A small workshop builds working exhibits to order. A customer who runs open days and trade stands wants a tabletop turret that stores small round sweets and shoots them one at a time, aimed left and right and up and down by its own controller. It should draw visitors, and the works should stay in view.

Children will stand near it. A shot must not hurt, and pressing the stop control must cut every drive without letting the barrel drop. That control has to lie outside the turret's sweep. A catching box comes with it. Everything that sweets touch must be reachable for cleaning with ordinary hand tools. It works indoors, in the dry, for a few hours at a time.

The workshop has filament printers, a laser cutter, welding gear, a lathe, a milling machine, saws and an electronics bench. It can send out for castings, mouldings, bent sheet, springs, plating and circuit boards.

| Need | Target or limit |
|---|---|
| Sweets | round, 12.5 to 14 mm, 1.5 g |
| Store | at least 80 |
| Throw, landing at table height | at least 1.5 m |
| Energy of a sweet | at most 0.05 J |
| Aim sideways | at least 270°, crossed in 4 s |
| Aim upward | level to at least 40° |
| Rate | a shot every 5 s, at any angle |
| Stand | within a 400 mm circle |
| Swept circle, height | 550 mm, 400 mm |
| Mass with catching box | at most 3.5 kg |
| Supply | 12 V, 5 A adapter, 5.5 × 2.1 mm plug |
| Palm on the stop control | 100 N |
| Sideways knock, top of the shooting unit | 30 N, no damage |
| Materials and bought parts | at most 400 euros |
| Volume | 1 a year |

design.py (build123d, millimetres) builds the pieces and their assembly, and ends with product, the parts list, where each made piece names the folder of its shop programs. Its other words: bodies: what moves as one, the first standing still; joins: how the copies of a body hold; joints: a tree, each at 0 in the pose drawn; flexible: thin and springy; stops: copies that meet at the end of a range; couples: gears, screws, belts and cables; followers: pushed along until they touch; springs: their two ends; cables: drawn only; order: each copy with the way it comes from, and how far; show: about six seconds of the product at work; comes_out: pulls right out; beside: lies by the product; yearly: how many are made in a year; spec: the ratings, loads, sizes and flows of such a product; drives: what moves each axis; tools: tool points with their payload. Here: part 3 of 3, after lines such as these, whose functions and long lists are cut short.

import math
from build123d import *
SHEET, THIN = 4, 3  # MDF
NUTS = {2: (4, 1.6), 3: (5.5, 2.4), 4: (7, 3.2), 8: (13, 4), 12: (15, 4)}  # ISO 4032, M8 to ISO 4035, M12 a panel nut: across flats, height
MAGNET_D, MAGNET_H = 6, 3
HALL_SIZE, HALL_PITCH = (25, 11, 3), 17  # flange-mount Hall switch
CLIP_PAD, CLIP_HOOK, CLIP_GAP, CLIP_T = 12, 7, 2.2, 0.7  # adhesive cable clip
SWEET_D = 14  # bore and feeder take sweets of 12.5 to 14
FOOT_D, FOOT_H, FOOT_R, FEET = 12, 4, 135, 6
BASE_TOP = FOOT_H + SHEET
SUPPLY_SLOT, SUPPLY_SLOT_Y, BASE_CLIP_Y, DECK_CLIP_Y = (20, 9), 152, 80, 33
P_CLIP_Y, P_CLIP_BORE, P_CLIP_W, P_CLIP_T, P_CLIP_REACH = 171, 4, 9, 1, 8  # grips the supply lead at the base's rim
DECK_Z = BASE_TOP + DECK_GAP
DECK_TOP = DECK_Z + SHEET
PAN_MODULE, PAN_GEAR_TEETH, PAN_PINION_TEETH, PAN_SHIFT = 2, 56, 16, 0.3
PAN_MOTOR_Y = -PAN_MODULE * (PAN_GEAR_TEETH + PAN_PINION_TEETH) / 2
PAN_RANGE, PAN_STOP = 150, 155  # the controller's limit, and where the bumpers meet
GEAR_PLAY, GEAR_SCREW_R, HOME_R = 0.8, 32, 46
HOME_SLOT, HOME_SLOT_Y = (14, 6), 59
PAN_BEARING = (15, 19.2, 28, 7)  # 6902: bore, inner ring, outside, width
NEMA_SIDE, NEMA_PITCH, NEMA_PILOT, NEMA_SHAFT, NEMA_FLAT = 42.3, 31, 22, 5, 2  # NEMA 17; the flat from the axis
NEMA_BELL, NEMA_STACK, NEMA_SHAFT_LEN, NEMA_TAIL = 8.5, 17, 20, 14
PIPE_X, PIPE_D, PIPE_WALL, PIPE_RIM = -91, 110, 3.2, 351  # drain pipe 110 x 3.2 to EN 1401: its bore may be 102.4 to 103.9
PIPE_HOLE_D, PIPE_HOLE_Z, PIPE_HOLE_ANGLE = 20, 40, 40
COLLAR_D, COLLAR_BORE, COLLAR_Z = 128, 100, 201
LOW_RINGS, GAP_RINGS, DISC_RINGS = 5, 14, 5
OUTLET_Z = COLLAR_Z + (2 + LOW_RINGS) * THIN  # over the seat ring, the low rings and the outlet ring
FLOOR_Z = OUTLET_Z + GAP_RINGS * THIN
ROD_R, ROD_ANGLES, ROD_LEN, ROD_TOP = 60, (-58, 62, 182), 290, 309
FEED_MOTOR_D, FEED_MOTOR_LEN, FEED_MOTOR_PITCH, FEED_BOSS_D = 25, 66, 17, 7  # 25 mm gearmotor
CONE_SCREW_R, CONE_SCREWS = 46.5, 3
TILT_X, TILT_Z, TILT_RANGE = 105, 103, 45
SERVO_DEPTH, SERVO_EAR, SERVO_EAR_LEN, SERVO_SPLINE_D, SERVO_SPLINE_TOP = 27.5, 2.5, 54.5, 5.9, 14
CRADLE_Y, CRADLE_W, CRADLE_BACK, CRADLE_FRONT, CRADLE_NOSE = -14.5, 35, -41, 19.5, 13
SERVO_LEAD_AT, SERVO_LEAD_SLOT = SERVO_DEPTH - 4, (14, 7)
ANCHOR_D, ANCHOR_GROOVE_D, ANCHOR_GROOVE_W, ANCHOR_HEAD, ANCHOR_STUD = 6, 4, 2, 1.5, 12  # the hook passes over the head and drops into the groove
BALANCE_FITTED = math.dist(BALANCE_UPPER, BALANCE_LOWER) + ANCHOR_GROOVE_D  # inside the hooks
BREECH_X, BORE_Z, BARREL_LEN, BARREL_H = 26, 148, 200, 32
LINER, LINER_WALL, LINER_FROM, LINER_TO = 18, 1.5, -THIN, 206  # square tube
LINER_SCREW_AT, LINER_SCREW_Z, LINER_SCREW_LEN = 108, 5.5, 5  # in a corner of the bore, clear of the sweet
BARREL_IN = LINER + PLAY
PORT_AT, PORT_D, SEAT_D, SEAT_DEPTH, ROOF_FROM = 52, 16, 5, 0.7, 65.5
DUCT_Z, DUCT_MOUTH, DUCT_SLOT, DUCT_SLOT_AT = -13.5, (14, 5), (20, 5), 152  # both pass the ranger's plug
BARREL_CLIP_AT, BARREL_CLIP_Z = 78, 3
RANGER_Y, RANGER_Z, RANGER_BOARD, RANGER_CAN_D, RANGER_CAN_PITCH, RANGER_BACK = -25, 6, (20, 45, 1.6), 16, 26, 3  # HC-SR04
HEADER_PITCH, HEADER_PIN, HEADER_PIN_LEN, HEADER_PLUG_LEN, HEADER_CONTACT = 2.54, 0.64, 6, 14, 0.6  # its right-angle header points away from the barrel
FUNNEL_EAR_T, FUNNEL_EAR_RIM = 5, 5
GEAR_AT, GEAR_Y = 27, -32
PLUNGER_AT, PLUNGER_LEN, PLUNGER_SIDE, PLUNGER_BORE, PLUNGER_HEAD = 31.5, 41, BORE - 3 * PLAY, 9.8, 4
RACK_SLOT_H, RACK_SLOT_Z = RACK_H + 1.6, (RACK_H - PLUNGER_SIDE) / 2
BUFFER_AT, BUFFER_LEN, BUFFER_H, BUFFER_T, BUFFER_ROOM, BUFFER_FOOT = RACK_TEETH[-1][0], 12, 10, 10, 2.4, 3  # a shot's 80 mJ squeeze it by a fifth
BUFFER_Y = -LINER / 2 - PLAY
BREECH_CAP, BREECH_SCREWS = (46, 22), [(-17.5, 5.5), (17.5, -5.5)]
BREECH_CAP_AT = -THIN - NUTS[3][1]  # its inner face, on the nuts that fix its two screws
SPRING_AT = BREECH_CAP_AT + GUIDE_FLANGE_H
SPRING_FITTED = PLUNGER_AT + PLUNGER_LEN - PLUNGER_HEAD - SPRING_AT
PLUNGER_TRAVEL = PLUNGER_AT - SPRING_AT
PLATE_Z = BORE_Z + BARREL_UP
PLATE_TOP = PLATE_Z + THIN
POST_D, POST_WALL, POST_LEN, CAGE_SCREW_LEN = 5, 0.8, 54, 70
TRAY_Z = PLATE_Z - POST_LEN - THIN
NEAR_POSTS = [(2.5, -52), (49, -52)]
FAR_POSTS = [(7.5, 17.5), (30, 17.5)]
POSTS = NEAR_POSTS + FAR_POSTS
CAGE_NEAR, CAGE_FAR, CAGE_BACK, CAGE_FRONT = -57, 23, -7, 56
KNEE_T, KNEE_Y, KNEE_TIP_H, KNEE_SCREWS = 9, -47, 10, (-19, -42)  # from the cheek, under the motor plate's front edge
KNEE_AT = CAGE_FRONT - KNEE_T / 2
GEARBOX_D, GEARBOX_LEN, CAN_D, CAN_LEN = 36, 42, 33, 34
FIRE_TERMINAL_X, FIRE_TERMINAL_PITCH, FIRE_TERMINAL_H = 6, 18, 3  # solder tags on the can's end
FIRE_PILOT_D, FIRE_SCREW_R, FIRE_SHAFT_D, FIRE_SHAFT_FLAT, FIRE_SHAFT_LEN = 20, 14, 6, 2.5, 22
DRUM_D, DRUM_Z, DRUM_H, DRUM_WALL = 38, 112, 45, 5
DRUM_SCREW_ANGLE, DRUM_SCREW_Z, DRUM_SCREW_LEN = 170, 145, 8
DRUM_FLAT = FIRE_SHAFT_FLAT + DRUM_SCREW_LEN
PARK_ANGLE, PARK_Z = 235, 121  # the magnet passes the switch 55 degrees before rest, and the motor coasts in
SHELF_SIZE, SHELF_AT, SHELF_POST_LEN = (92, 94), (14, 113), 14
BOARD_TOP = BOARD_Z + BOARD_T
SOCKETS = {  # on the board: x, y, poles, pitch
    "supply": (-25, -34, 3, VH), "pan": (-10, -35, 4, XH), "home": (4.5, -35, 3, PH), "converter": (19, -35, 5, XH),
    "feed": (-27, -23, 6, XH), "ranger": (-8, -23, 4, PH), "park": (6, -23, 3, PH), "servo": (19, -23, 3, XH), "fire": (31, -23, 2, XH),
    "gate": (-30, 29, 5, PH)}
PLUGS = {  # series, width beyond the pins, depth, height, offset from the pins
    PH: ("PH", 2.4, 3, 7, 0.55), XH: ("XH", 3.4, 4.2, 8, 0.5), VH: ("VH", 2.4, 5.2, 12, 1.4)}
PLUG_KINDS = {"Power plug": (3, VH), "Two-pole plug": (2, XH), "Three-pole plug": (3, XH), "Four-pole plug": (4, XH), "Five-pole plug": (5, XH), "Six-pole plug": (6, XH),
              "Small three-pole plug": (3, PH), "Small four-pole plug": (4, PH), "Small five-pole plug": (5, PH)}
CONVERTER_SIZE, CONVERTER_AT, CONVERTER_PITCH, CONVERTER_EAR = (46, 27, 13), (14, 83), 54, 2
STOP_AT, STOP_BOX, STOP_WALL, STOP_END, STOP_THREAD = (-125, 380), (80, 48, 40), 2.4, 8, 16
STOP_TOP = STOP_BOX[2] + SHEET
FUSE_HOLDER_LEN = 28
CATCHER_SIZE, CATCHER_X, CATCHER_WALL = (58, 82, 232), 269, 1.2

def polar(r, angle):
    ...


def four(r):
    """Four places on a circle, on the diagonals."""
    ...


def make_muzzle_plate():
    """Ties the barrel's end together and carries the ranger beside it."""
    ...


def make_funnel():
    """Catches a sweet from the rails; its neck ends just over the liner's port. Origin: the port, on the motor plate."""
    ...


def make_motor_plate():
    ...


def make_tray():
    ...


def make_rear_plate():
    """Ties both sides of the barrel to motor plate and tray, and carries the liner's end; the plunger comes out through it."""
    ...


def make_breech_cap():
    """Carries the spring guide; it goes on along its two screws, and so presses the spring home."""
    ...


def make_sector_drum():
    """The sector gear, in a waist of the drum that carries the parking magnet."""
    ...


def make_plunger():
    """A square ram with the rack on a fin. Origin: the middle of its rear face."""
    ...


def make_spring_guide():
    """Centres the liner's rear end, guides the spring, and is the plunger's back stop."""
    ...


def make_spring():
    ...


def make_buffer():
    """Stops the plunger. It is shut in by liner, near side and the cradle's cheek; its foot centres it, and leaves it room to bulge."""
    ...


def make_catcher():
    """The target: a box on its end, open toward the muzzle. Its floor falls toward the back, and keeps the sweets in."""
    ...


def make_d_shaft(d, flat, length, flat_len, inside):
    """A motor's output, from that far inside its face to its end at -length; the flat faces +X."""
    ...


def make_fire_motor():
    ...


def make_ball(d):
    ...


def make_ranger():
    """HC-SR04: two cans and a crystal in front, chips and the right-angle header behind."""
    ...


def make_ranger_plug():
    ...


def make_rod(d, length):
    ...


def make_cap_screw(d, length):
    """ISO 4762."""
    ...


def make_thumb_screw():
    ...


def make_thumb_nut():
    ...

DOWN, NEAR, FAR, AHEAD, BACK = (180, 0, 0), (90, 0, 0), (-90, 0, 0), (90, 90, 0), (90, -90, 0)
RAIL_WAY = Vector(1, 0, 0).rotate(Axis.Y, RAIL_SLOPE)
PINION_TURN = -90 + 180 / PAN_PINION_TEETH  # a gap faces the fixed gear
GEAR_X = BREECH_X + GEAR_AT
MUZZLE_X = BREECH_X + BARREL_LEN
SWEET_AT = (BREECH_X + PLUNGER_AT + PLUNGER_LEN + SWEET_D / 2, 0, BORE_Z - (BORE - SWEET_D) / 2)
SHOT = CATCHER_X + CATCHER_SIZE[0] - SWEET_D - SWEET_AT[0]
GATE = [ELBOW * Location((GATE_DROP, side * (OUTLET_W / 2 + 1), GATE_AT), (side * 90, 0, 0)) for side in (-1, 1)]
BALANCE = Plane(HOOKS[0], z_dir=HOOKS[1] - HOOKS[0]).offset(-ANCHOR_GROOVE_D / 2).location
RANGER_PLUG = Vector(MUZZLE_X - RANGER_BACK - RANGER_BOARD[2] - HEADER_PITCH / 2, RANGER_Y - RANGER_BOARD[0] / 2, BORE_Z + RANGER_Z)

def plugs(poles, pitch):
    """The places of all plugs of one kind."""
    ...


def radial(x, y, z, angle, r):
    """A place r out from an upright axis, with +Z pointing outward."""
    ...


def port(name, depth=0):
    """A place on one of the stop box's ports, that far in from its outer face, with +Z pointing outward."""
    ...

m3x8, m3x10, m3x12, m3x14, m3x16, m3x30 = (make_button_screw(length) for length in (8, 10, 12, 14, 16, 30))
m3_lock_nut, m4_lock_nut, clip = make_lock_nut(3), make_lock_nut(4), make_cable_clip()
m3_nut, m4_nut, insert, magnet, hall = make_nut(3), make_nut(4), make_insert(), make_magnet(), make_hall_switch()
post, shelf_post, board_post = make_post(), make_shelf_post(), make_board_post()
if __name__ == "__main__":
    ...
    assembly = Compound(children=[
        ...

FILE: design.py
        Location((BREECH_X + LINER_SCREW_AT, BARREL_IN / 2 + THIN, BORE_Z + LINER_SCREW_Z), FAR) * make_thumb_screw(),  # Liner screw-1
        Location((MUZZLE_X, 0, BORE_Z), AHEAD) * make_muzzle_plate(),  # Muzzle plate-1
        Location((MUZZLE_X - RANGER_BACK, RANGER_Y, BORE_Z + RANGER_Z), AHEAD) * make_ranger(),  # Ranger-1
        Location(RANGER_PLUG, NEAR) * make_ranger_plug(),  # Ranger plug-1
        Location((BREECH_X + BUFFER_AT, BUFFER_Y, BORE_Z + RACK_SLOT_Z), NEAR) * make_buffer(),  # Buffer-1
        Location((BREECH_X, 0, PLATE_Z)) * make_motor_plate(),  # Motor plate-1
        *[Location((BREECH_X + KNEE_AT, y, PLATE_Z)) * insert for y in KNEE_SCREWS],  # Knee insert
        *[Location((BREECH_X + KNEE_AT, y, PLATE_TOP)) * m3x8 for y in KNEE_SCREWS],  # Knee screw
        Location((BREECH_X + PORT_AT, 0, PLATE_TOP)) * make_funnel(),  # Funnel-1
        Location((GEAR_X, GEAR_Y, PLATE_TOP)) * make_fire_motor(),  # Fire motor-1
        Location((GEAR_X, GEAR_Y, PLATE_TOP), (0, 0, DRUM_SCREW_ANGLE)) * make_d_shaft(FIRE_SHAFT_D, FIRE_SHAFT_FLAT, FIRE_SHAFT_LEN, 18, 12),  # Fire motor shaft-1
        *[Location((GEAR_X + x, GEAR_Y + y, PLATE_Z), DOWN) * m3x8 for x, y in four(FIRE_SCREW_R)],  # Fire motor screw
        Location((GEAR_X, GEAR_Y, DRUM_Z)) * make_sector_drum(),  # Sector drum-1
        radial(GEAR_X, GEAR_Y, DRUM_SCREW_Z, DRUM_SCREW_ANGLE, DRUM_FLAT) * insert,  # Drum insert-1
        radial(GEAR_X, GEAR_Y, DRUM_SCREW_Z, DRUM_SCREW_ANGLE, DRUM_FLAT) * make_rod(3, DRUM_SCREW_LEN),  # Drum screw-1
        radial(GEAR_X, GEAR_Y, PARK_Z, PARK_ANGLE, DRUM_D / 2 - MAGNET_H - 0.5) * magnet,  # Magnet-2
        Location((BREECH_X + PLUNGER_AT, 0, BORE_Z)) * make_plunger(),  # Plunger-1
        Location((BREECH_X + SPRING_AT, 0, BORE_Z), AHEAD) * make_spring(),  # Spring-1
        Location((BREECH_X + BREECH_CAP_AT, 0, BORE_Z), AHEAD) * make_spring_guide(),  # Spring guide-1
        Location((BREECH_X + BREECH_CAP_AT - THIN, 0, BORE_Z), AHEAD) * make_breech_cap(),  # Breech cap-1
        Location((BREECH_X + BREECH_CAP_AT - THIN, 0, BORE_Z), BACK) * m3x8,  # Guide screw-1
        Location((BREECH_X - THIN, 0, BORE_Z), AHEAD) * make_rear_plate(),  # Rear plate-1
        *[Location((BREECH_X, y, BORE_Z + z), AHEAD) * m3x16 for y, z in BREECH_SCREWS],  # Breech screw
        *[Location((BREECH_X - THIN, y, BORE_Z + z), BACK) * m3_nut for y, z in BREECH_SCREWS],  # Breech screw nut
        *[Location((BREECH_X + BREECH_CAP_AT - THIN, y, BORE_Z + z), BACK) * make_thumb_nut() for y, z in BREECH_SCREWS],  # Breech cap nut
        Location((BREECH_X, GEAR_Y, PARK_Z), AHEAD) * hall,  # Park switch-1
        *[Location((BREECH_X + HALL_SIZE[2], GEAR_Y + side * HALL_PITCH / 2, PARK_Z), AHEAD) * m3x12 for side in (-1, 1)],  # Park switch screw
        *[Location((BREECH_X - THIN, GEAR_Y + side * HALL_PITCH / 2, PARK_Z), BACK) * m3_lock_nut for side in (-1, 1)],  # Park switch nut
        Location((BREECH_X, 0, TRAY_Z)) * make_tray(),  # Tray-1
        *[Location((BREECH_X + x, y, TRAY_Z + THIN)) * post for x, y in POSTS],  # Post
        *[Location((BREECH_X + x, y, TRAY_Z), DOWN) * make_cap_screw(3, CAGE_SCREW_LEN) for x, y in POSTS],  # Cage screw
        *[Location((BREECH_X + x, y, PLATE_TOP)) * m3_lock_nut for x, y in NEAR_POSTS],  # Plate nut
        *[Location((BREECH_X + x, y, PLATE_TOP + FUNNEL_EAR_T)) * m3_lock_nut for x, y in FAR_POSTS],  # Plate nut

        Location((CATCHER_X, 0, 0)) * make_catcher(),  # Catcher-1
        Location(SWEET_AT) * make_ball(SWEET_D),  # Sweet-1
    ])


def copies(piece, count=1, first=1):
    return [f"{piece}-{k}" for k in range(first, first + count)]


def put(what, way=None, travel=30):
    """One step of the order: a copy, a group or several copies, and the side that they come from."""
    step = {"put": [what] if isinstance(what, str) else what}
    return step if way is None else {**step, "from": list(way), "travel": travel}


def group(name, *steps):
    return {"group": name, "steps": list(steps)}


def made(names, material, finish):
    return {name: {"folder": name.lower().replace(" ", "_"), "material": material, "finish": finish} for name in names}


def bought(names, what, **more):
    return {name: {"bought": what, **more} for name in names}


def tapped(places, z0, z1, d=3, pitch=0.5):
    return [{"male": False, "d": d, "pitch": pitch, "from": [x, y, z0], "to": [x, y, z1]} for x, y in places]


def threaded(d, pitch, length):
    return [{"male": True, "d": d, "pitch": pitch, "from": [0, 0, 0], "to": [0, 0, -length]}]


TOP, UNDER, FRONT, REAR, LEFT, RIGHT = (0, 0, 1), (0, 0, -1), (0, -1, 0), (0, 1, 0), (-1, 0, 0), (1, 0, 0)
BROWN, CHARRED, BLACK = "MDF", "#3a2f2b MDF", "#1c1c1e plastic"
STEPPER = "NEMA 17 stepper motor, 34 mm, 0.26 N m, 1 A"
SERVO = "standard digital servo, metal gears, 5 V 2 A, 1.8 N m"
FIRE_MOTOR = "planetary gear motor 36 mm, 12 V 1.5 A, 60 rpm"
FEED_MOTOR = "gear motor 25 mm with encoder, 12 V 0.9 A, 15 rpm"
CASTER, STOP = "ball caster 12 mm, flanged", "latching stop switch 16 mm, 24 V 5 A"
INSERTS = {"Stop box insert": ("Stop box", 2), "Strap insert": ("Stop box", 2), "Pinion insert": ("Pan pinion", 1), "Outlet insert": ("Outlet", 2), "Cone insert": ("Hopper cone", CONE_SCREWS),
           "Servo insert": ("Cradle", 4), "Cradle insert": ("Cradle", 2), "Knee insert": ("Cradle", 2), "Trunnion insert": ("Cradle", 1), "Drum insert": ("Sector drum", 1)}

BASE_STEPS = [
    put("Base-1"), put(copies("Foot", FEET), UNDER), put("Cable clip-1", UNDER), put("Pivot-1", TOP), put(copies("Pivot screw", 4), UNDER),
    put("Pan gear-1", TOP, 40), put("Pan gear-2", TOP, 40), put(copies("Gear screw", 4), UNDER), put(copies("Gear nut", 4), TOP), put("Magnet-1", TOP),
    put(copies("Pan bumper", 2), TOP), put(copies("Pan bumper screw", 2), TOP), put(copies("Pan bumper nut", 2), UNDER),
    put("Clamp screw-1", UNDER), put("Cable clamp-1", TOP), put("Clamp nut-1", TOP),
    put("Stop strap-1", TOP), put(copies("Strap base screw", 2), UNDER), put(copies("Strap nut", 2), TOP)]

STOP_UNIT = group(
    "stop box",
    put("Stop box-1"), put(copies("Stop box insert", 2) + copies("Strap insert", 2), TOP), put(["Jack nut-1", "Fuse holder nut-1"], RIGHT, 20), put("Gland nut-1", LEFT, 20),
    put(["Power jack-1", "Fuse holder-1"], LEFT, 40), put("Gland-1", RIGHT),
    group("stop lid", put("Stop lid-1"), put(["Stop switch-1", "Stop knob-1"], TOP), put("Stop switch ring-1", UNDER, 40)),
    put("@stop lid", TOP), put(copies("Stop lid screw", 2), TOP))

LAUNCHER = group(
    "launcher",
    put("Cradle-1"), put(copies("Servo insert", 4), FRONT), put(copies("Cradle insert", 2) + copies("Knee insert", 2), TOP), put("Trunnion insert-1", REAR),
    put(["Servo-1", "Servo output-1"], UNDER), put(copies("Servo screw", 4), FRONT), put("Upper anchor-1", REAR), put("Anchor nut-2", FRONT),
    put("Barrel floor-1", TOP, 40), put(copies("Cradle screw", 2), TOP), put("Near side-1", TOP, 40), put("Buffer-1", REAR), put("Far side-1", REAR),
    put("Barrel roof-1", TOP), put("Muzzle plate-1", RIGHT), put("Ranger-1", LEFT), put("Ranger plug-1", FRONT), put("Cable clip-3", REAR),
    group("rear plate", put("Rear plate-1"), put("Park switch-1", RIGHT), put(copies("Park switch screw", 2), RIGHT), put(copies("Park switch nut", 2), LEFT),
          put(copies("Breech screw", 2), RIGHT), put(copies("Breech screw nut", 2), LEFT)),
    put("@rear plate", LEFT),
    group("motor plate", put("Motor plate-1"),
          put(["Fire motor-1", "Fire motor shaft-1"], TOP), put(copies("Fire motor screw", 4), UNDER),
          group("drum", put("Sector drum-1"), put("Drum insert-1", (*polar(1, DRUM_SCREW_ANGLE), 0)), put("Magnet-2", (*polar(1, PARK_ANGLE), 0))),
          put("@drum", UNDER), put("Drum screw-1", (*polar(1, DRUM_SCREW_ANGLE), 0))),
    put("@motor plate", TOP, 70), put(copies("Knee screw", 2), TOP), put("Funnel-1", TOP, 90),
    group("tray", put("Tray-1"), put(copies("Cage screw", 4), UNDER, 90), put(copies("Post", 4), TOP, 90)),
    put("@tray", UNDER, 90), put(copies("Plate nut", 4), TOP),
    put("Liner-1", RIGHT, 220), put("Liner screw-1", REAR), put("Plunger-1", LEFT, 90), put("Spring-1", LEFT, 90),
    group("breech cap", put("Spring guide-1"), put("Breech cap-1", LEFT), put("Guide screw-1", LEFT)),
    put("@breech cap", LEFT, 45), put(copies("Breech cap nut", 2), LEFT),
    put("Trunnion-1", REAR),
    group("far stand", put("Far stand-1"),
          group("bearing cap", put("Bearing cap-1"), put(["Tilt bearing outer-1", "Tilt bearing inner-1"], FRONT)), put("@bearing cap", REAR),
          put(copies("Cap screw", 2), REAR), put(copies("Cap nut", 2), FRONT), put("Lower anchor-1", REAR), put("Anchor nut-1", FRONT),
          put("Bridge-1", FRONT), put(copies("Bumper", 2), TOP), put("Stand nut-2", REAR)),
    put("@far stand", REAR, 70), put("Trunnion washer-1", REAR), put("Trunnion screw-1", REAR),
    group("near stand", put("Near stand-1"), put("Servo arm-1", FRONT), put(copies("Arm screw", 2), FRONT), put(copies("Arm nut", 2), REAR), put("Stand nut-1", FRONT)),
    {"put": ["@near stand"], "path": [[0, -8, 0], [90, 0, 0]]}, put("Spline screw-1", FRONT), put("Balance spring-1", REAR))

TOWER = group(
    "tower",
    put("Seat ring-1"), put(copies("Tower rod", 3), TOP, 200), put(copies("Collar nut", 3), UNDER, 190), *[put(ring, TOP, 130) for ring in copies("Collar ring", LOW_RINGS)],
    group("outlet", put("Outlet-1"), put(copies("Outlet insert", 2), UNDER), put("Gate lamp-1", FRONT), put("Gate sensor-1", REAR),
          put("Outlet ring-1", UNDER), put(copies("Outlet screw", 2), UNDER)),
    put("@outlet", TOP, 130), *[put(ring, TOP, 130) for ring in copies("Gap ring", GAP_RINGS)],
    group("feeder", put("Feed floor-1"), put(["Feed motor-1", "Feed motor shaft-1"], UNDER), put(copies("Feed motor screw", 2), TOP),
          put("Feed hub-1", TOP), put("Hub screw-1", RIGHT), put("Feed disc-1", TOP)),
    put("@feeder", TOP, 130), *[put(ring, TOP, 60) for ring in copies("Collar ring", DISC_RINGS, LOW_RINGS + 1)],
    group("hopper", put("Hopper cone-1"), put(copies("Cone insert", CONE_SCREWS), UNDER), put("Wiper-1", UNDER), put("Hood-1", UNDER), put(copies("Cone screw", CONE_SCREWS), UNDER)),
    put("@hopper", TOP, 50), put("Seat ring-2", TOP, 70), put(copies("Top nut", 3), TOP, 40), put(copies("Rail", 2), RAIL_WAY))

DECK = group(
    "deck",
    put("Deck-1"), put("Cable clip-2", TOP),
    group("housing", put("Bearing housing-1"), put(["Pan bearing outer-1", "Pan bearing inner-1"], TOP)),
    put("@housing", UNDER), put(copies("Housing screw", 4), TOP),
    *[put([f"Caster-{k}", f"Caster ball-{k}"], UNDER) for k in (1, 2, 3, 4)], put(copies("Caster screw", 8), TOP), put(copies("Caster nut", 8), UNDER),
    put(["Pan motor flange-1", "Pan motor stator-1", "Pan motor end bell-1", "Pan motor shaft-1"], TOP), put(copies("Pan motor screw", 4), UNDER),
    group("pinion", put("Pan pinion-1"), put("Pinion insert-1", (*polar(1, PINION_TURN), 0))), put("@pinion", UNDER), put("Pinion screw-1", (*polar(1, PINION_TURN), 0)),
    put("Home switch-1", UNDER), put(copies("Home switch screw", 2), TOP), put(copies("Home switch nut", 2), UNDER),
    put("Pan bumper-3", UNDER), put("Pan bumper screw-3", UNDER), put("Pan bumper nut-3", TOP),
    put("Converter-1", TOP), put(copies("Converter screw", 2), TOP), put(copies("Converter nut", 2), UNDER),
    put(copies("Shelf screw", 4), UNDER, 40), put(copies("Shelf post", 4), TOP, 40), put("Shelf-1", TOP), put(copies("Board post", 4), TOP),
    put("Board-1", TOP), put(copies("Board nut", 4), TOP),
    LAUNCHER, put("@launcher", TOP), put(copies("Stand screw", 2), UNDER),
    put("Pipe ring-1", TOP), put("Lower pipe-1", TOP), put("Grommet-1", (*polar(1, PIPE_HOLE_ANGLE), 0), 15),
    TOWER, put("@tower", TOP, 240), put(copies("Tower washer", 3), UNDER), put(copies("Tower nut", 3), UNDER), put("Upper pipe-1", TOP, 70),
    put([name for piece, kind in PLUG_KINDS.items() for name in copies(piece, len(plugs(*kind)))], TOP))


def members(steps):
    """All copies that these steps put."""
    return [name for step in steps for name in (members(step["steps"]) if "group" in step else step["put"]) if name[0] != "@"]

ROTORS = {"pan rotor": ["Pan motor shaft-1", "Pan pinion-1", "Pinion insert-1", "Pinion screw-1"],
          "sector": ["Fire motor shaft-1", "Sector drum-1", "Drum insert-1", "Drum screw-1", "Magnet-2"],
          "plunger": ["Plunger-1"], "feed disc": ["Feed motor shaft-1", "Feed hub-1", "Hub screw-1", "Feed disc-1"]}
STAND = ["Near stand-1", "Far stand-1", "Bridge-1", "Servo arm-1", "Servo output-1", "Spline screw-1", "Bearing cap-1", "Tilt bearing outer-1",
         "Lower anchor-1", "Anchor nut-1", "Balance spring-1", *[name for piece in ("Stand nut", "Arm screw", "Arm nut", "Cap screw", "Cap nut", "Bumper") for name in copies(piece, 2)]]
MOVING = sum(ROTORS.values(), [])
TILTING = [name for name in members([LAUNCHER]) if name not in STAND + MOVING]
TURNING = [name for name in members([DECK]) if name not in TILTING + MOVING + ["Pan bearing inner-1"]]


def lead(socket, d, colours, loop, *way, starts=None):
    """A bundle of single wires along a way of (body, point, direction), ending in a loop that high over its socket on the board.

    Wires that come from different terminals each have a way of their own to the bundle, in starts."""
    x, y, poles, pitch = SOCKETS[socket]
    cores = len(colours.split())
    spread, wires = d / (2 * math.sin(math.pi / cores)), []
    for k, colour in enumerate(colours.split()):
        through = list(starts[k]) if starts else []
        for body, point, direction in way:
            ahead = Vector(direction).normalized()
            side = (Vector(RIGHT) if abs(ahead.Z) > 0.95 else Vector(TOP).cross(ahead).normalized()).rotate(Axis((0, 0, 0), ahead), 360 * k / cores)
            through.append([body, Vector(point) + side * spread, direction])
        pad = Vector(SHELF_AT[0] + x + (k - (poles - 1) / 2) * pitch, SHELF_AT[1] + y, BOARD_TOP)
        last = through[-1][1]
        toward = Vector(pad.X - last.X, pad.Y - last.Y, 0)
        crown = pad - toward * 0.4 + Vector(0, 0, loop + 3 * (k % 3))
        through += [["deck", crown, toward.normalized()], ["deck", pad + Vector(0, 0, PLUGS[pitch][3] + 2), UNDER], ["deck", pad, UNDER]]
        wires.append({"d": d, "finish": f"{colour} plastic", "through": through})
    return wires


SIGNAL_D, MOTOR_D, POWER_D = 1.1, 1.4, 1.8  # wires of 0.14, 0.35 and 0.75 mm2
P_CLIP_Z, PAN_PLUG_Z, DUCT = BASE_TOP + P_CLIP_T + P_CLIP_BORE / 2, DECK_TOP + 1.5 * NEMA_BELL + NEMA_STACK, BORE_Z + DUCT_Z
JACK_PINS = [port("jack", 13).position + Vector(0, side * 2, 0) for side in (1, -1)]
FUSE_PINS = [port("fuse", 16).position - Vector(0, 4.5, 0), port("fuse", FUSE_HOLDER_LEN).position]
STOP_PINS = [Vector(STOP_AT[0] + side * 3.5, STOP_AT[1], STOP_TOP - 24) for side in (-1, 1)]
FIRE_PINS = [Vector(GEAR_X + FIRE_TERMINAL_X, GEAR_Y + side * FIRE_TERMINAL_PITCH / 2, PLATE_TOP + GEARBOX_LEN + CAN_LEN + FIRE_TERMINAL_H) for side in (1, -1)]
GATE_PINS = [(place * Location((side * 1.25, 0, -4))).position for place in GATE for side in (-1, 1)]
IN_CLIP = CLIP_T + CLIP_GAP / 2
BARREL_CLIP = Vector(BREECH_X + BARREL_CLIP_AT, BARREL_IN / 2 + THIN + IN_CLIP, BORE_Z + BARREL_CLIP_Z)
PIPE_HOLE_WAY = (*polar(1, PIPE_HOLE_ANGLE), 0)
PIPE_HOLE = Vector(PIPE_X, 0, DECK_TOP + PIPE_HOLE_Z) + Vector(PIPE_HOLE_WAY) * PIPE_D / 2
CABLES = [
    {"d": POWER_D, "finish": "red plastic", "through": [("base", JACK_PINS[0], RIGHT), ("base", FUSE_PINS[0], REAR)]},
    {"d": POWER_D, "finish": "red plastic", "through": [("base", FUSE_PINS[1], RIGHT), ("base", STOP_PINS[0], TOP)]},
    *lead("supply", POWER_D, "red brown black", 28,
          ("base", port("gland", STOP_END + 4).position, RIGHT), ("base", port("gland", -26).position, RIGHT), ("base", (-18, 240, 3), (0.6, -1, 0)),
          ("base", (0, P_CLIP_Y + 14, P_CLIP_Z), FRONT), ("base", (0, P_CLIP_Y - 6, P_CLIP_Z), FRONT),
          ("base", (0, SUPPLY_SLOT_Y, 6.5), (0, -1, -0.8)), ("base", (0, SUPPLY_SLOT_Y - 12, 2), FRONT),
          ("base", (0, BASE_CLIP_Y, FOOT_H - IN_CLIP), FRONT), ("base", (0, 8, 2), FRONT), ("base", (0, 0, 10), TOP), ("deck", (0, 0, 38), TOP), ("deck", (0, 9, 47), REAR),
          ("deck", (0, 19, 39), (0, 0.5, -1)), ("deck", (0, DECK_CLIP_Y - 4, DECK_TOP + IN_CLIP), REAR), ("deck", (0, DECK_CLIP_Y + 4, DECK_TOP + IN_CLIP), REAR),
          ("deck", (-10, 54, 52), (-0.3, 0.5, 1)),
          starts=[[("base", FUSE_PINS[1], (1, 0, -0.3))], [("base", STOP_PINS[1], UNDER)], [("base", JACK_PINS[1], RIGHT)]]),
    *lead("converter", MOTOR_D, "red black white black", 36,
          ("deck", (CONVERTER_AT[0] + 10, CONVERTER_AT[1] + CONVERTER_SIZE[1] / 2, DECK_TOP + 7), REAR), ("deck", (44, 110, DECK_TOP + 7), RIGHT),
          ("deck", (56, 110, DECK_TOP + 7), RIGHT), ("deck", (68, 102, 56), (-0.1, -0.4, 1))),
    *lead("pan", MOTOR_D, "black white red black", 44,
          ("deck", (-NEMA_SIDE / 2 - 5, PAN_MOTOR_Y, PAN_PLUG_Z), LEFT), ("deck", (-38, -60, 50), (0, 1, -0.7)), ("deck", (-28, -15, 37), (0.1, 1, 0)),
          ("deck", (-20, 35, 38), (0.3, 1, 0.2)), ("deck", (-10, 57, 64), (0, 0.3, 1))),
    *lead("home", SIGNAL_D, "red white black", 32,
          ("deck", (0, HOME_R + HALL_SIZE[1] / 2, DECK_Z - 1.5), REAR), ("deck", (0, HOME_SLOT_Y + 1, DECK_TOP + 3), TOP), ("deck", (3, 60, 62), (0.2, 0, 1))),
    *lead("feed", MOTOR_D, "red black red black white white", 44,
          ("deck", (PIPE_X, 0, FLOOR_Z - FEED_MOTOR_LEN), UNDER), ("deck", (PIPE_X + 8, 6, 110), (0.2, 0.2, -1)),
          ("deck", PIPE_HOLE - Vector(PIPE_HOLE_WAY) * 8, PIPE_HOLE_WAY), ("deck", PIPE_HOLE + Vector(PIPE_HOLE_WAY) * 4, PIPE_HOLE_WAY)),
    *lead("gate", SIGNAL_D, "red black white black", 26,
          ("deck", (PIPE_X + 30, 6, COLLAR_Z - 25), UNDER), ("deck", (PIPE_X + 22, 16, 110), (0, 0.1, -1)),
          ("deck", PIPE_HOLE - Vector(PIPE_HOLE_WAY) * 8 + Vector(0, 0, 4.5), PIPE_HOLE_WAY), ("deck", PIPE_HOLE + Vector(PIPE_HOLE_WAY) * 4 + Vector(0, 0, 4.5), PIPE_HOLE_WAY),
          starts=[[("deck", pin, (0, pin.Y, 0)), ("deck", (pin.X - 3, 1.3 * pin.Y, OUTLET_Z - THIN), UNDER)] for pin in GATE_PINS]),
    *lead("servo", MOTOR_D, "black red white", 40,
          ("launcher", (TILT_X + 10, CRADLE_Y + SERVO_LEAD_AT, TILT_Z), RIGHT), ("launcher", (TILT_X + CRADLE_FRONT + 1, CRADLE_Y + SERVO_LEAD_AT, TILT_Z), RIGHT),
          ("launcher", (TILT_X + 26, 10, TILT_Z + 9), (0, 0.3, 1)), ("launcher", (TILT_X + 23, 22, TILT_Z + 17), REAR),
          ("deck", (TILT_X - 4, 52, 118), (-1, 0.5, -0.5)), ("deck", (74, 62, 92), (-1, 0.4, -0.4))),
    *lead("fire", MOTOR_D, "red black", 44,
          ("launcher", (84, -28, 238), (1, 0.2, -0.6)),
          ("launcher", (99, -14, 212), (0.1, 0.6, -1)), ("launcher", BARREL_CLIP + Vector(0, 0, 12), UNDER), ("launcher", BARREL_CLIP - Vector(0, 0, 4), UNDER),
          ("launcher", (96, 27, 135), (-0.6, 0.8, -0.1)),
          starts=[[("launcher", pin, (1, 0, 0.4))] for pin in FIRE_PINS]),
    *lead("ranger", SIGNAL_D, "red red white black", 50,
          ("launcher", RANGER_PLUG - Vector(0, HEADER_PLUG_LEN, 0), FRONT), ("launcher", (MUZZLE_X - 13, -55, BORE_Z + RANGER_Z + 1), LEFT),
          ("launcher", (MUZZLE_X - 20, -36, PLATE_Z), (0, 1, 0.3)),
          ("launcher", (MUZZLE_X - 23, 0, PLATE_Z + 7), REAR), ("launcher", (MUZZLE_X - 25, 17, BORE_Z + 6), (-0.3, 0, -1)),
          ("launcher", (BREECH_X + DUCT_SLOT_AT + 8, 15, DUCT), (-1, -0.55, 0)), ("launcher", (BREECH_X + DUCT_SLOT_AT - 8, 6, DUCT), (-1, -0.55, 0)),
          ("launcher", (BREECH_X + DUCT_SLOT_AT - 30, 0, DUCT), LEFT), ("launcher", (BREECH_X - 5, 0, DUCT), LEFT),
          ("launcher", (BREECH_X - 15, 14, DUCT), REAR), ("launcher", (BREECH_X - 15, CAGE_FAR + 4, DUCT), REAR)),
    *lead("park", SIGNAL_D, "red white black", 42,
          ("launcher", (BREECH_X + 2, GEAR_Y + HALL_SIZE[0] / 2, PARK_Z), REAR), ("launcher", (BREECH_X + 2, CAGE_FAR + 2, PARK_Z), REAR))]

product = {
    "name": "Sweet launcher",
    "yearly": 1,
    "pieces": {
        **made(["Base", "Deck", "Pan gear", "Pipe ring", "Seat ring", "Near stand", "Far stand", "Bridge", "Near side", "Far side", "Barrel roof",
                "Barrel floor", "Muzzle plate", "Motor plate", "Tray", "Rear plate", "Breech cap", "Shelf", "Stop lid", "Stop strap"], "MDF", BROWN),
        **made(["Collar ring", "Outlet ring", "Gap ring"], "MDF", CHARRED),
        **made(["Feed floor", "Hood"], "acetal (POM)", "#3a2f2b plastic"),  # food-grade sheet
        **made(["Lower pipe", "Upper pipe"], "PVC", "#b4571e plastic"),
        **made(["Pan pinion", "Outlet", "Cradle", "Sector drum", "Plunger", "Stop box"], "PETG", BLACK),  # outlet and plunger in food-grade filament
        **made(["Feed disc", "Hopper cone", "Funnel"], "PETG", "#6a6b66 plastic"),  # food-grade filament
        **made(["Pivot", "Lock ring", "Bearing housing", "Bearing cap", "Trunnion", "Spring guide"], "aluminium 6061-T6", "aluminium"),
        **made(["Liner", "Post", "Shelf post", "Board post"], "aluminium 6063-T6", "aluminium"),
        **made(["Feed hub"], "brass C360", "brass"),
        **made(["Rail"], "stainless spring steel 301", "blackened steel"),
        **made(["Spring", "Balance spring"], "spring steel", "steel"),
        **made(["Buffer"], "rubber EPDM", "black rubber"),
        "Wiper": {"folder": "wiper", "material": "PP", "finish": "white plastic", "flexible": True},  # food-grade sheet
        **made(["Board"], "FR4", "green"),
        **made(["Catcher"], "PLA", "#e6bd14 plastic"),  # food-grade filament
        **bought(["Pan motor flange"], STEPPER, finish="#3c3f3d paint", grams=30, threads=tapped(four(NEMA_PITCH / math.sqrt(2)), 0, 5)),
        **bought(["Pan motor stator"], STEPPER, finish="blackened steel", grams=150),
        **bought(["Pan motor end bell"], STEPPER, finish="#83877f paint", grams=30),
        **bought(["Pan motor shaft"], STEPPER, finish="steel", grams=10),
        **bought(["Servo"], SERVO, finish=BLACK, grams=57),
        **bought(["Servo output"], SERVO, finish="brass", grams=3, threads=tapped([(0, 0)], SERVO_SPLINE_TOP, SERVO_SPLINE_TOP - 6)),
        **bought(["Servo arm"], "servo arm, 25-tooth spline", finish=BLACK, material="PA6-GF30", grams=2),
        **bought(["Fire motor"], FIRE_MOTOR, finish="zinc steel", grams=290, threads=tapped(four(FIRE_SCREW_R), 0, 6)),
        **bought(["Fire motor shaft"], FIRE_MOTOR, finish="steel", grams=7),
        **bought(["Feed motor"], FEED_MOTOR, finish="zinc steel", grams=95, threads=tapped([(0, side * FEED_MOTOR_PITCH / 2) for side in (-1, 1)], 0, 6)),
        **bought(["Feed motor shaft"], FEED_MOTOR, finish="steel", grams=2),
        **bought(["Caster"], CASTER, finish=BLACK, grams=5),
        **bought(["Caster ball"], CASTER, finish="steel", grams=7),
        **bought(["Home switch", "Park switch"], "Hall sensor, flange mount, operates at 6 mT, 5 V 5 mA", finish=BLACK, grams=3),
        **bought(["Ranger"], "HC-SR04 ultrasonic sensor, 5 V 15 mA", finish="aluminium", grams=9),
        **bought(["Ranger plug"], "crimp plug housing 2.54 mm, 4 poles", finish=BLACK, material="PA6", grams=0.4),
        **bought(["Gate lamp"], "infrared LED 3 mm, 1.3 V 17 mA", finish="clear", grams=0.1),
        **bought(["Gate sensor"], "phototransistor 3 mm, 5 V 1 mA", finish=BLACK, grams=0.1),
        **bought(["Fuse holder"], "panel fuse holder 5x20 with a 2 A slow fuse", finish=BLACK, grams=5, threads=threaded(12, 1, 10)),
        **bought(["Fuse holder nut"], "panel nut M12x1", finish=BLACK, grams=0.5, threads=tapped([(0, 0)], 0, NUTS[12][1], 12, 1)),
        **bought(["Gland nut"], "panel nut M12x1.5", finish=BLACK, grams=0.5, threads=tapped([(0, 0)], 0, NUTS[12][1], 12, 1.5)),
        **bought(["Cable clamp"], "P-clip 4 mm", finish=BLACK, material="PA6", grams=0.5),
        **bought(["Pan bumper"], "screw-on rubber bumper 14x12, with a steel washer moulded in", finish="black rubber", material="rubber", grams=2),
        **bought(["Lower anchor"], "grooved spring anchor M3, short", finish="zinc steel", grams=2, threads=threaded(3, 0.5, ANCHOR_STUD)),
        **bought(["Upper anchor"], "grooved spring anchor M3, long", finish="zinc steel", grams=4, threads=threaded(3, 0.5, ANCHOR_STUD)),
        **bought(["Converter"], "potted step-down converter, 12 V to 5 V 3 A", finish=BLACK, grams=30),
        **bought(["Stop switch"], STOP, finish=BLACK, grams=10, threads=threaded(STOP_THREAD, 1, 10)),
        **bought(["Stop knob"], STOP, finish="red plastic", grams=4),
        **bought(["Stop switch ring"], "knurled ring nut M16x1", finish=BLACK, grams=1, threads=tapped([(0, 0)], 0, 4, STOP_THREAD, 1)),
        **{piece: {"bought": f"JST {PLUGS[pitch][0]} plug, {poles} poles", "finish": "white plastic", "material": "PA6", "grams": 0.3} for piece, (poles, pitch) in PLUG_KINDS.items()},
        **bought(["Cable clip"], "self-adhesive cable clip 12 mm", finish=BLACK, material="PA6", grams=0.3),
        **bought(["Grommet"], "rubber grommet for a 20 mm hole", finish="black rubber", material="rubber", grams=1),
        **bought(["Sweet"], "round sweet 14 mm", finish="#d8285a plastic", grams=1.5, prop=True),
        **bought(["Power jack"], "JACK 5.5x2.1"), **bought(["Gland"], "GLAND M12"),
        **bought(["Foot"], "FOOT 12x4"), **bought(["Bumper"], "FOOT 12x6"), **bought(["Magnet"], "MAGNET 6x3"),
        **bought(["Pan bearing inner", "Pan bearing outer"], "BEARING 6902"), **bought(["Tilt bearing inner", "Tilt bearing outer"], "BEARING 696"),
        **bought(INSERTS, "INSERT M3x4"),
        # Plain nuts, set screws and screws into metal go in with thread lock, but for the top nuts and the knurled ones, which come off for washing.
        **bought(["Liner screw"], f"knurled nylon thumb screw M3x{LINER_SCREW_LEN}", finish=BLACK, material="PA6", grams=0.3, threads=threaded(3, 0.5, LINER_SCREW_LEN)),
        **bought(["Breech cap nut"], "DIN466 M3"),
        **bought(["Pivot screw", "Pan motor screw", "Stop lid screw", "Feed motor screw", "Outlet screw", "Cone screw", "Spline screw",
                  "Servo screw", "Cradle screw", "Knee screw", "Fire motor screw", "Guide screw", "Strap screw"], "ISO7380 M3x8"),
        **bought(["Housing screw", "Home switch screw", "Converter screw", "Pan bumper screw", "Clamp screw"], "ISO7380 M3x10"),
        **bought(["Park switch screw", "Strap base screw"], "ISO7380 M3x12"), **bought(["Cap screw"], "ISO7380 M3x14"),
        **bought(["Gear screw", "Stand screw", "Breech screw"], "ISO7380 M3x16"),
        **bought(["Trunnion screw"], "ISO7380 M3x20"), **bought(["Shelf screw"], "ISO7380 M3x30"),
        **bought(["Caster screw"], "ISO4762 M3x10", finish="blackened steel"), **bought(["Arm screw"], "ISO4762 M2x10", finish="blackened steel"),
        **bought(["Lock screw", "Hub screw"], "ISO4026 M3x4"), **bought(["Pinion screw"], "ISO4026 M3x6"), **bought(["Drum screw"], "ISO4026 M3x8"),
        **bought(["Gear nut", "Caster nut", "Home switch nut", "Converter nut", "Board nut", "Stand nut", "Cap nut",
                  "Pan bumper nut", "Clamp nut", "Breech screw nut", "Strap nut"], "ISO4032 M3"),
        **bought(["Park switch nut", "Plate nut", "Anchor nut"], "ISO10511 M3"), **bought(["Tower nut"], "ISO10511 M4"),
        **bought(["Arm nut"], "ISO4032 M2"), **bought(["Jack nut"], "ISO4035 M8x1"), **bought(["Collar nut", "Top nut"], "ISO4032 M4"),
        **bought(["Trunnion washer"], "large washer ISO 7093 M3", finish="zinc steel", grams=0.3), **bought(["Tower washer"], "ISO7089 M4"),
        **bought(["Cage screw"], f"ISO4762 M3x{CAGE_SCREW_LEN}", finish="zinc steel"), **bought(["Tower rod"], f"ROD M4x{ROD_LEN}")},
    "bodies": {"base": ["Base-1"], "deck": TURNING, "launcher": TILTING, **ROTORS, "sweet": ["Sweet-1"]},
    "joins": [
        *[[insert, f"{host}-1", "press"] for piece, (host, count) in INSERTS.items() for insert in copies(piece, count)],  # knurled and melted in
        *[[foot, "Base-1", "glue"] for foot in copies("Foot", FEET)],
        *[[bumper, "Bridge-1", "glue"] for bumper in copies("Bumper", 2)],
        *[[clip, host, "glue"] for clip, host in zip(copies("Cable clip", 3), ("Base-1", "Deck-1", "Far side-1"))],
        ["Servo arm-1", "Servo output-1", "press"],  # a 25-tooth spline under a screw
        ["Ranger plug-1", "Ranger-1", "press"], ["Upper pipe-1", "Hood-1", "rests"],
        # Wood glue between MDF; epoxy on metal, PETG, magnets and the light barrier; hot glue on the ranger.
        *[[a, b, "glue"] for a, b in [
            ("Magnet-1", "Pan gear-2"), ("Magnet-2", "Sector drum-1"), ("Pipe ring-1", "Deck-1"),
            ("Rail-1", "Outlet-1"), ("Rail-2", "Outlet-1"), ("Gate lamp-1", "Outlet-1"), ("Gate sensor-1", "Outlet-1"),
            ("Bridge-1", "Near stand-1"), ("Bridge-1", "Far stand-1"), ("Ranger-1", "Muzzle plate-1")]],
        *[[side, plate, "glue"] for side in ("Near side-1", "Far side-1") for plate in ("Barrel floor-1", "Barrel roof-1", "Motor plate-1", "Rear plate-1", "Muzzle plate-1")]],
    "joints": [
        {"name": "pan", "type": "hinge", "on": "base", "moves": "deck", "at": [0, 0, DECK_Z - PAN_BEARING[3] / 2], "axis": TOP, "range": [-PAN_RANGE, PAN_RANGE]},
        {"name": "pan rotor", "type": "hinge", "on": "deck", "moves": "pan rotor", "at": [0, PAN_MOTOR_Y, DECK_TOP], "axis": TOP},
        {"name": "tilt", "type": "hinge", "on": "deck", "moves": "launcher", "at": [TILT_X, 0, TILT_Z], "axis": FRONT, "range": [0, TILT_RANGE]},
        {"name": "fire", "type": "hinge", "on": "launcher", "moves": "sector", "at": [GEAR_X, GEAR_Y, PLATE_TOP], "axis": TOP},
        {"name": "plunger", "type": "slide", "on": "launcher", "moves": "plunger", "at": [BREECH_X + PLUNGER_AT, 0, BORE_Z], "axis": RIGHT, "range": [-PLUNGER_TRAVEL, 0]},
        {"name": "feed", "type": "hinge", "on": "deck", "moves": "feed disc", "at": [PIPE_X, 0, FLOOR_Z], "axis": TOP},
        {"name": "shot", "type": "slide", "on": "launcher", "moves": "sweet", "at": SWEET_AT, "axis": RIGHT, "range": [0, SHOT], "comes_out": True}],
    "stops": [{"joint": "pan", "at": PAN_STOP, "between": ["Pan bumper-3", "Pan bumper-1"]},
              {"joint": "pan", "at": -PAN_STOP, "between": ["Pan bumper-3", "Pan bumper-2"]},
              {"joint": "plunger", "at": 0, "between": ["Plunger-1", "Buffer-1"]},
              {"joint": "plunger", "at": -PLUNGER_TRAVEL, "between": ["Plunger-1", "Spring guide-1"]}],
    "couples": [{"follows": "pan rotor", "drive": "pan", "ratio": PAN_GEAR_TEETH / PAN_PINION_TEETH, "between": ["Pan pinion-1", "Pan gear-2"]}],
    "followers": [{"joint": "plunger", "between": ["Plunger-1", "Sector drum-1"], "toward": 1}],
    "springs": [{"copy": "Spring-1", "from": ["launcher", [BREECH_X + SPRING_AT, 0, BORE_Z]], "to": ["plunger", [BREECH_X + SPRING_AT + SPRING_FITTED, 0, BORE_Z]]},
                {"copy": "Balance spring-1", "from": ["deck", BALANCE.position], "to": ["launcher", (BALANCE * Location((0, 0, BALANCE_FITTED))).position]}],
    # Supply rails: 12 V 5 A into the stop box's jack, and there through a 2 A slow fuse, ahead of all wiring. Lead "supply" brings two rails through the pivot,
    #   each guarded against wrong polarity (D1, Q1): 12 V 0.2 A for the Nano, and, behind the stop switch, 12 V for all drives, 1.4 A running and 2.8 A at most; A0 reads it.
    #   5 V 3 A from the converter, for the servo alone; 5 V 0.1 A from the Nano, for the sensors and the stepper module's logic.
    # Pan motor, 1 A a phase: A4988, lead "pan". Tilt servo, 2 A: pulse from D9, lead "servo". Fire motor: H-bridge U1, limited to 0.78 A, lead "fire".
    # Feed motor: H-bridge U2, limited to 0.21 A to spare its gearbox, lead "feed"; its encoder on D2 and D3 shows a stall, and it backs off.
    # Light barrier: A3, lead "gate"; the disc turns until a sweet has passed, which also finds the pockets. Home switch: A1, lead "home".
    # Park switch: A2, lead "park". Ranger: D10 and D11, lead "ranger".
    "cables": CABLES,
    "drives": [
        {"joint": "pan", "by": ["Pan motor stator-1", "Pan motor shaft-1"], "rated": 0.55, "peak": 0.8, "speed": 110},
        {"joint": "tilt", "by": ["Servo output-1", "Servo-1"], "rated": 0.6, "peak": 1.8, "speed": 120},
        {"joint": "fire", "by": ["Fire motor-1", "Fire motor shaft-1"], "rated": 0.5, "peak": 0.75, "speed": 360},  # both gearmotors' peaks are those at their bridges' current limits
        {"joint": "feed", "by": ["Feed motor-1", "Feed motor shaft-1"], "rated": 0.35, "peak": 0.45, "speed": 90}],
    "tools": [{"on": "Liner-1", "at": [BREECH_X + LINER_TO, 0, BORE_Z], "payload_kg": 0.002}],
    "order": [*BASE_STEPS, DECK, put("@deck", TOP, 50), put("Lock ring-1", TOP, 20), put("Lock screw-1", RIGHT, 10), STOP_UNIT, put("@stop box", REAR), put(copies("Strap screw", 2), TOP),
              put("Sweet-1", RIGHT, 150), put("Catcher-1", TOP)],
    "beside": ["Catcher-1"],
    "show": [
        {"move": {"feed": 90}, "seconds": 1, "steady": True},
        {"move": {"pan": 70, "tilt": 45}, "seconds": 1.1},
        {"move": {"pan": -70, "tilt": 20}, "seconds": 2},
        {"move": {"pan": 0, "tilt": 0}, "seconds": 1.1},
        {"move": {"fire": 262}, "seconds": 0.9, "steady": True},
        {"move": {"fire": 330, "shot": SHOT}, "seconds": 0.3, "steady": True},
        {"move": {"fire": 360, "feed": 180}, "seconds": 1, "steady": True}],
    "spec": {"grams": 3100, "volts": 12,
             "loads": [{"on": "Stop knob-1", "newtons": 100, "way": UNDER},  # a palm on the stop switch, and a knock on the gearmotor
                       {"on": "Fire motor-1", "newtons": 30, "way": REAR, "at": [GEAR_X, GEAR_Y - CAN_D / 2, PLATE_TOP + GEARBOX_LEN + CAN_LEN - 5]}]},
}
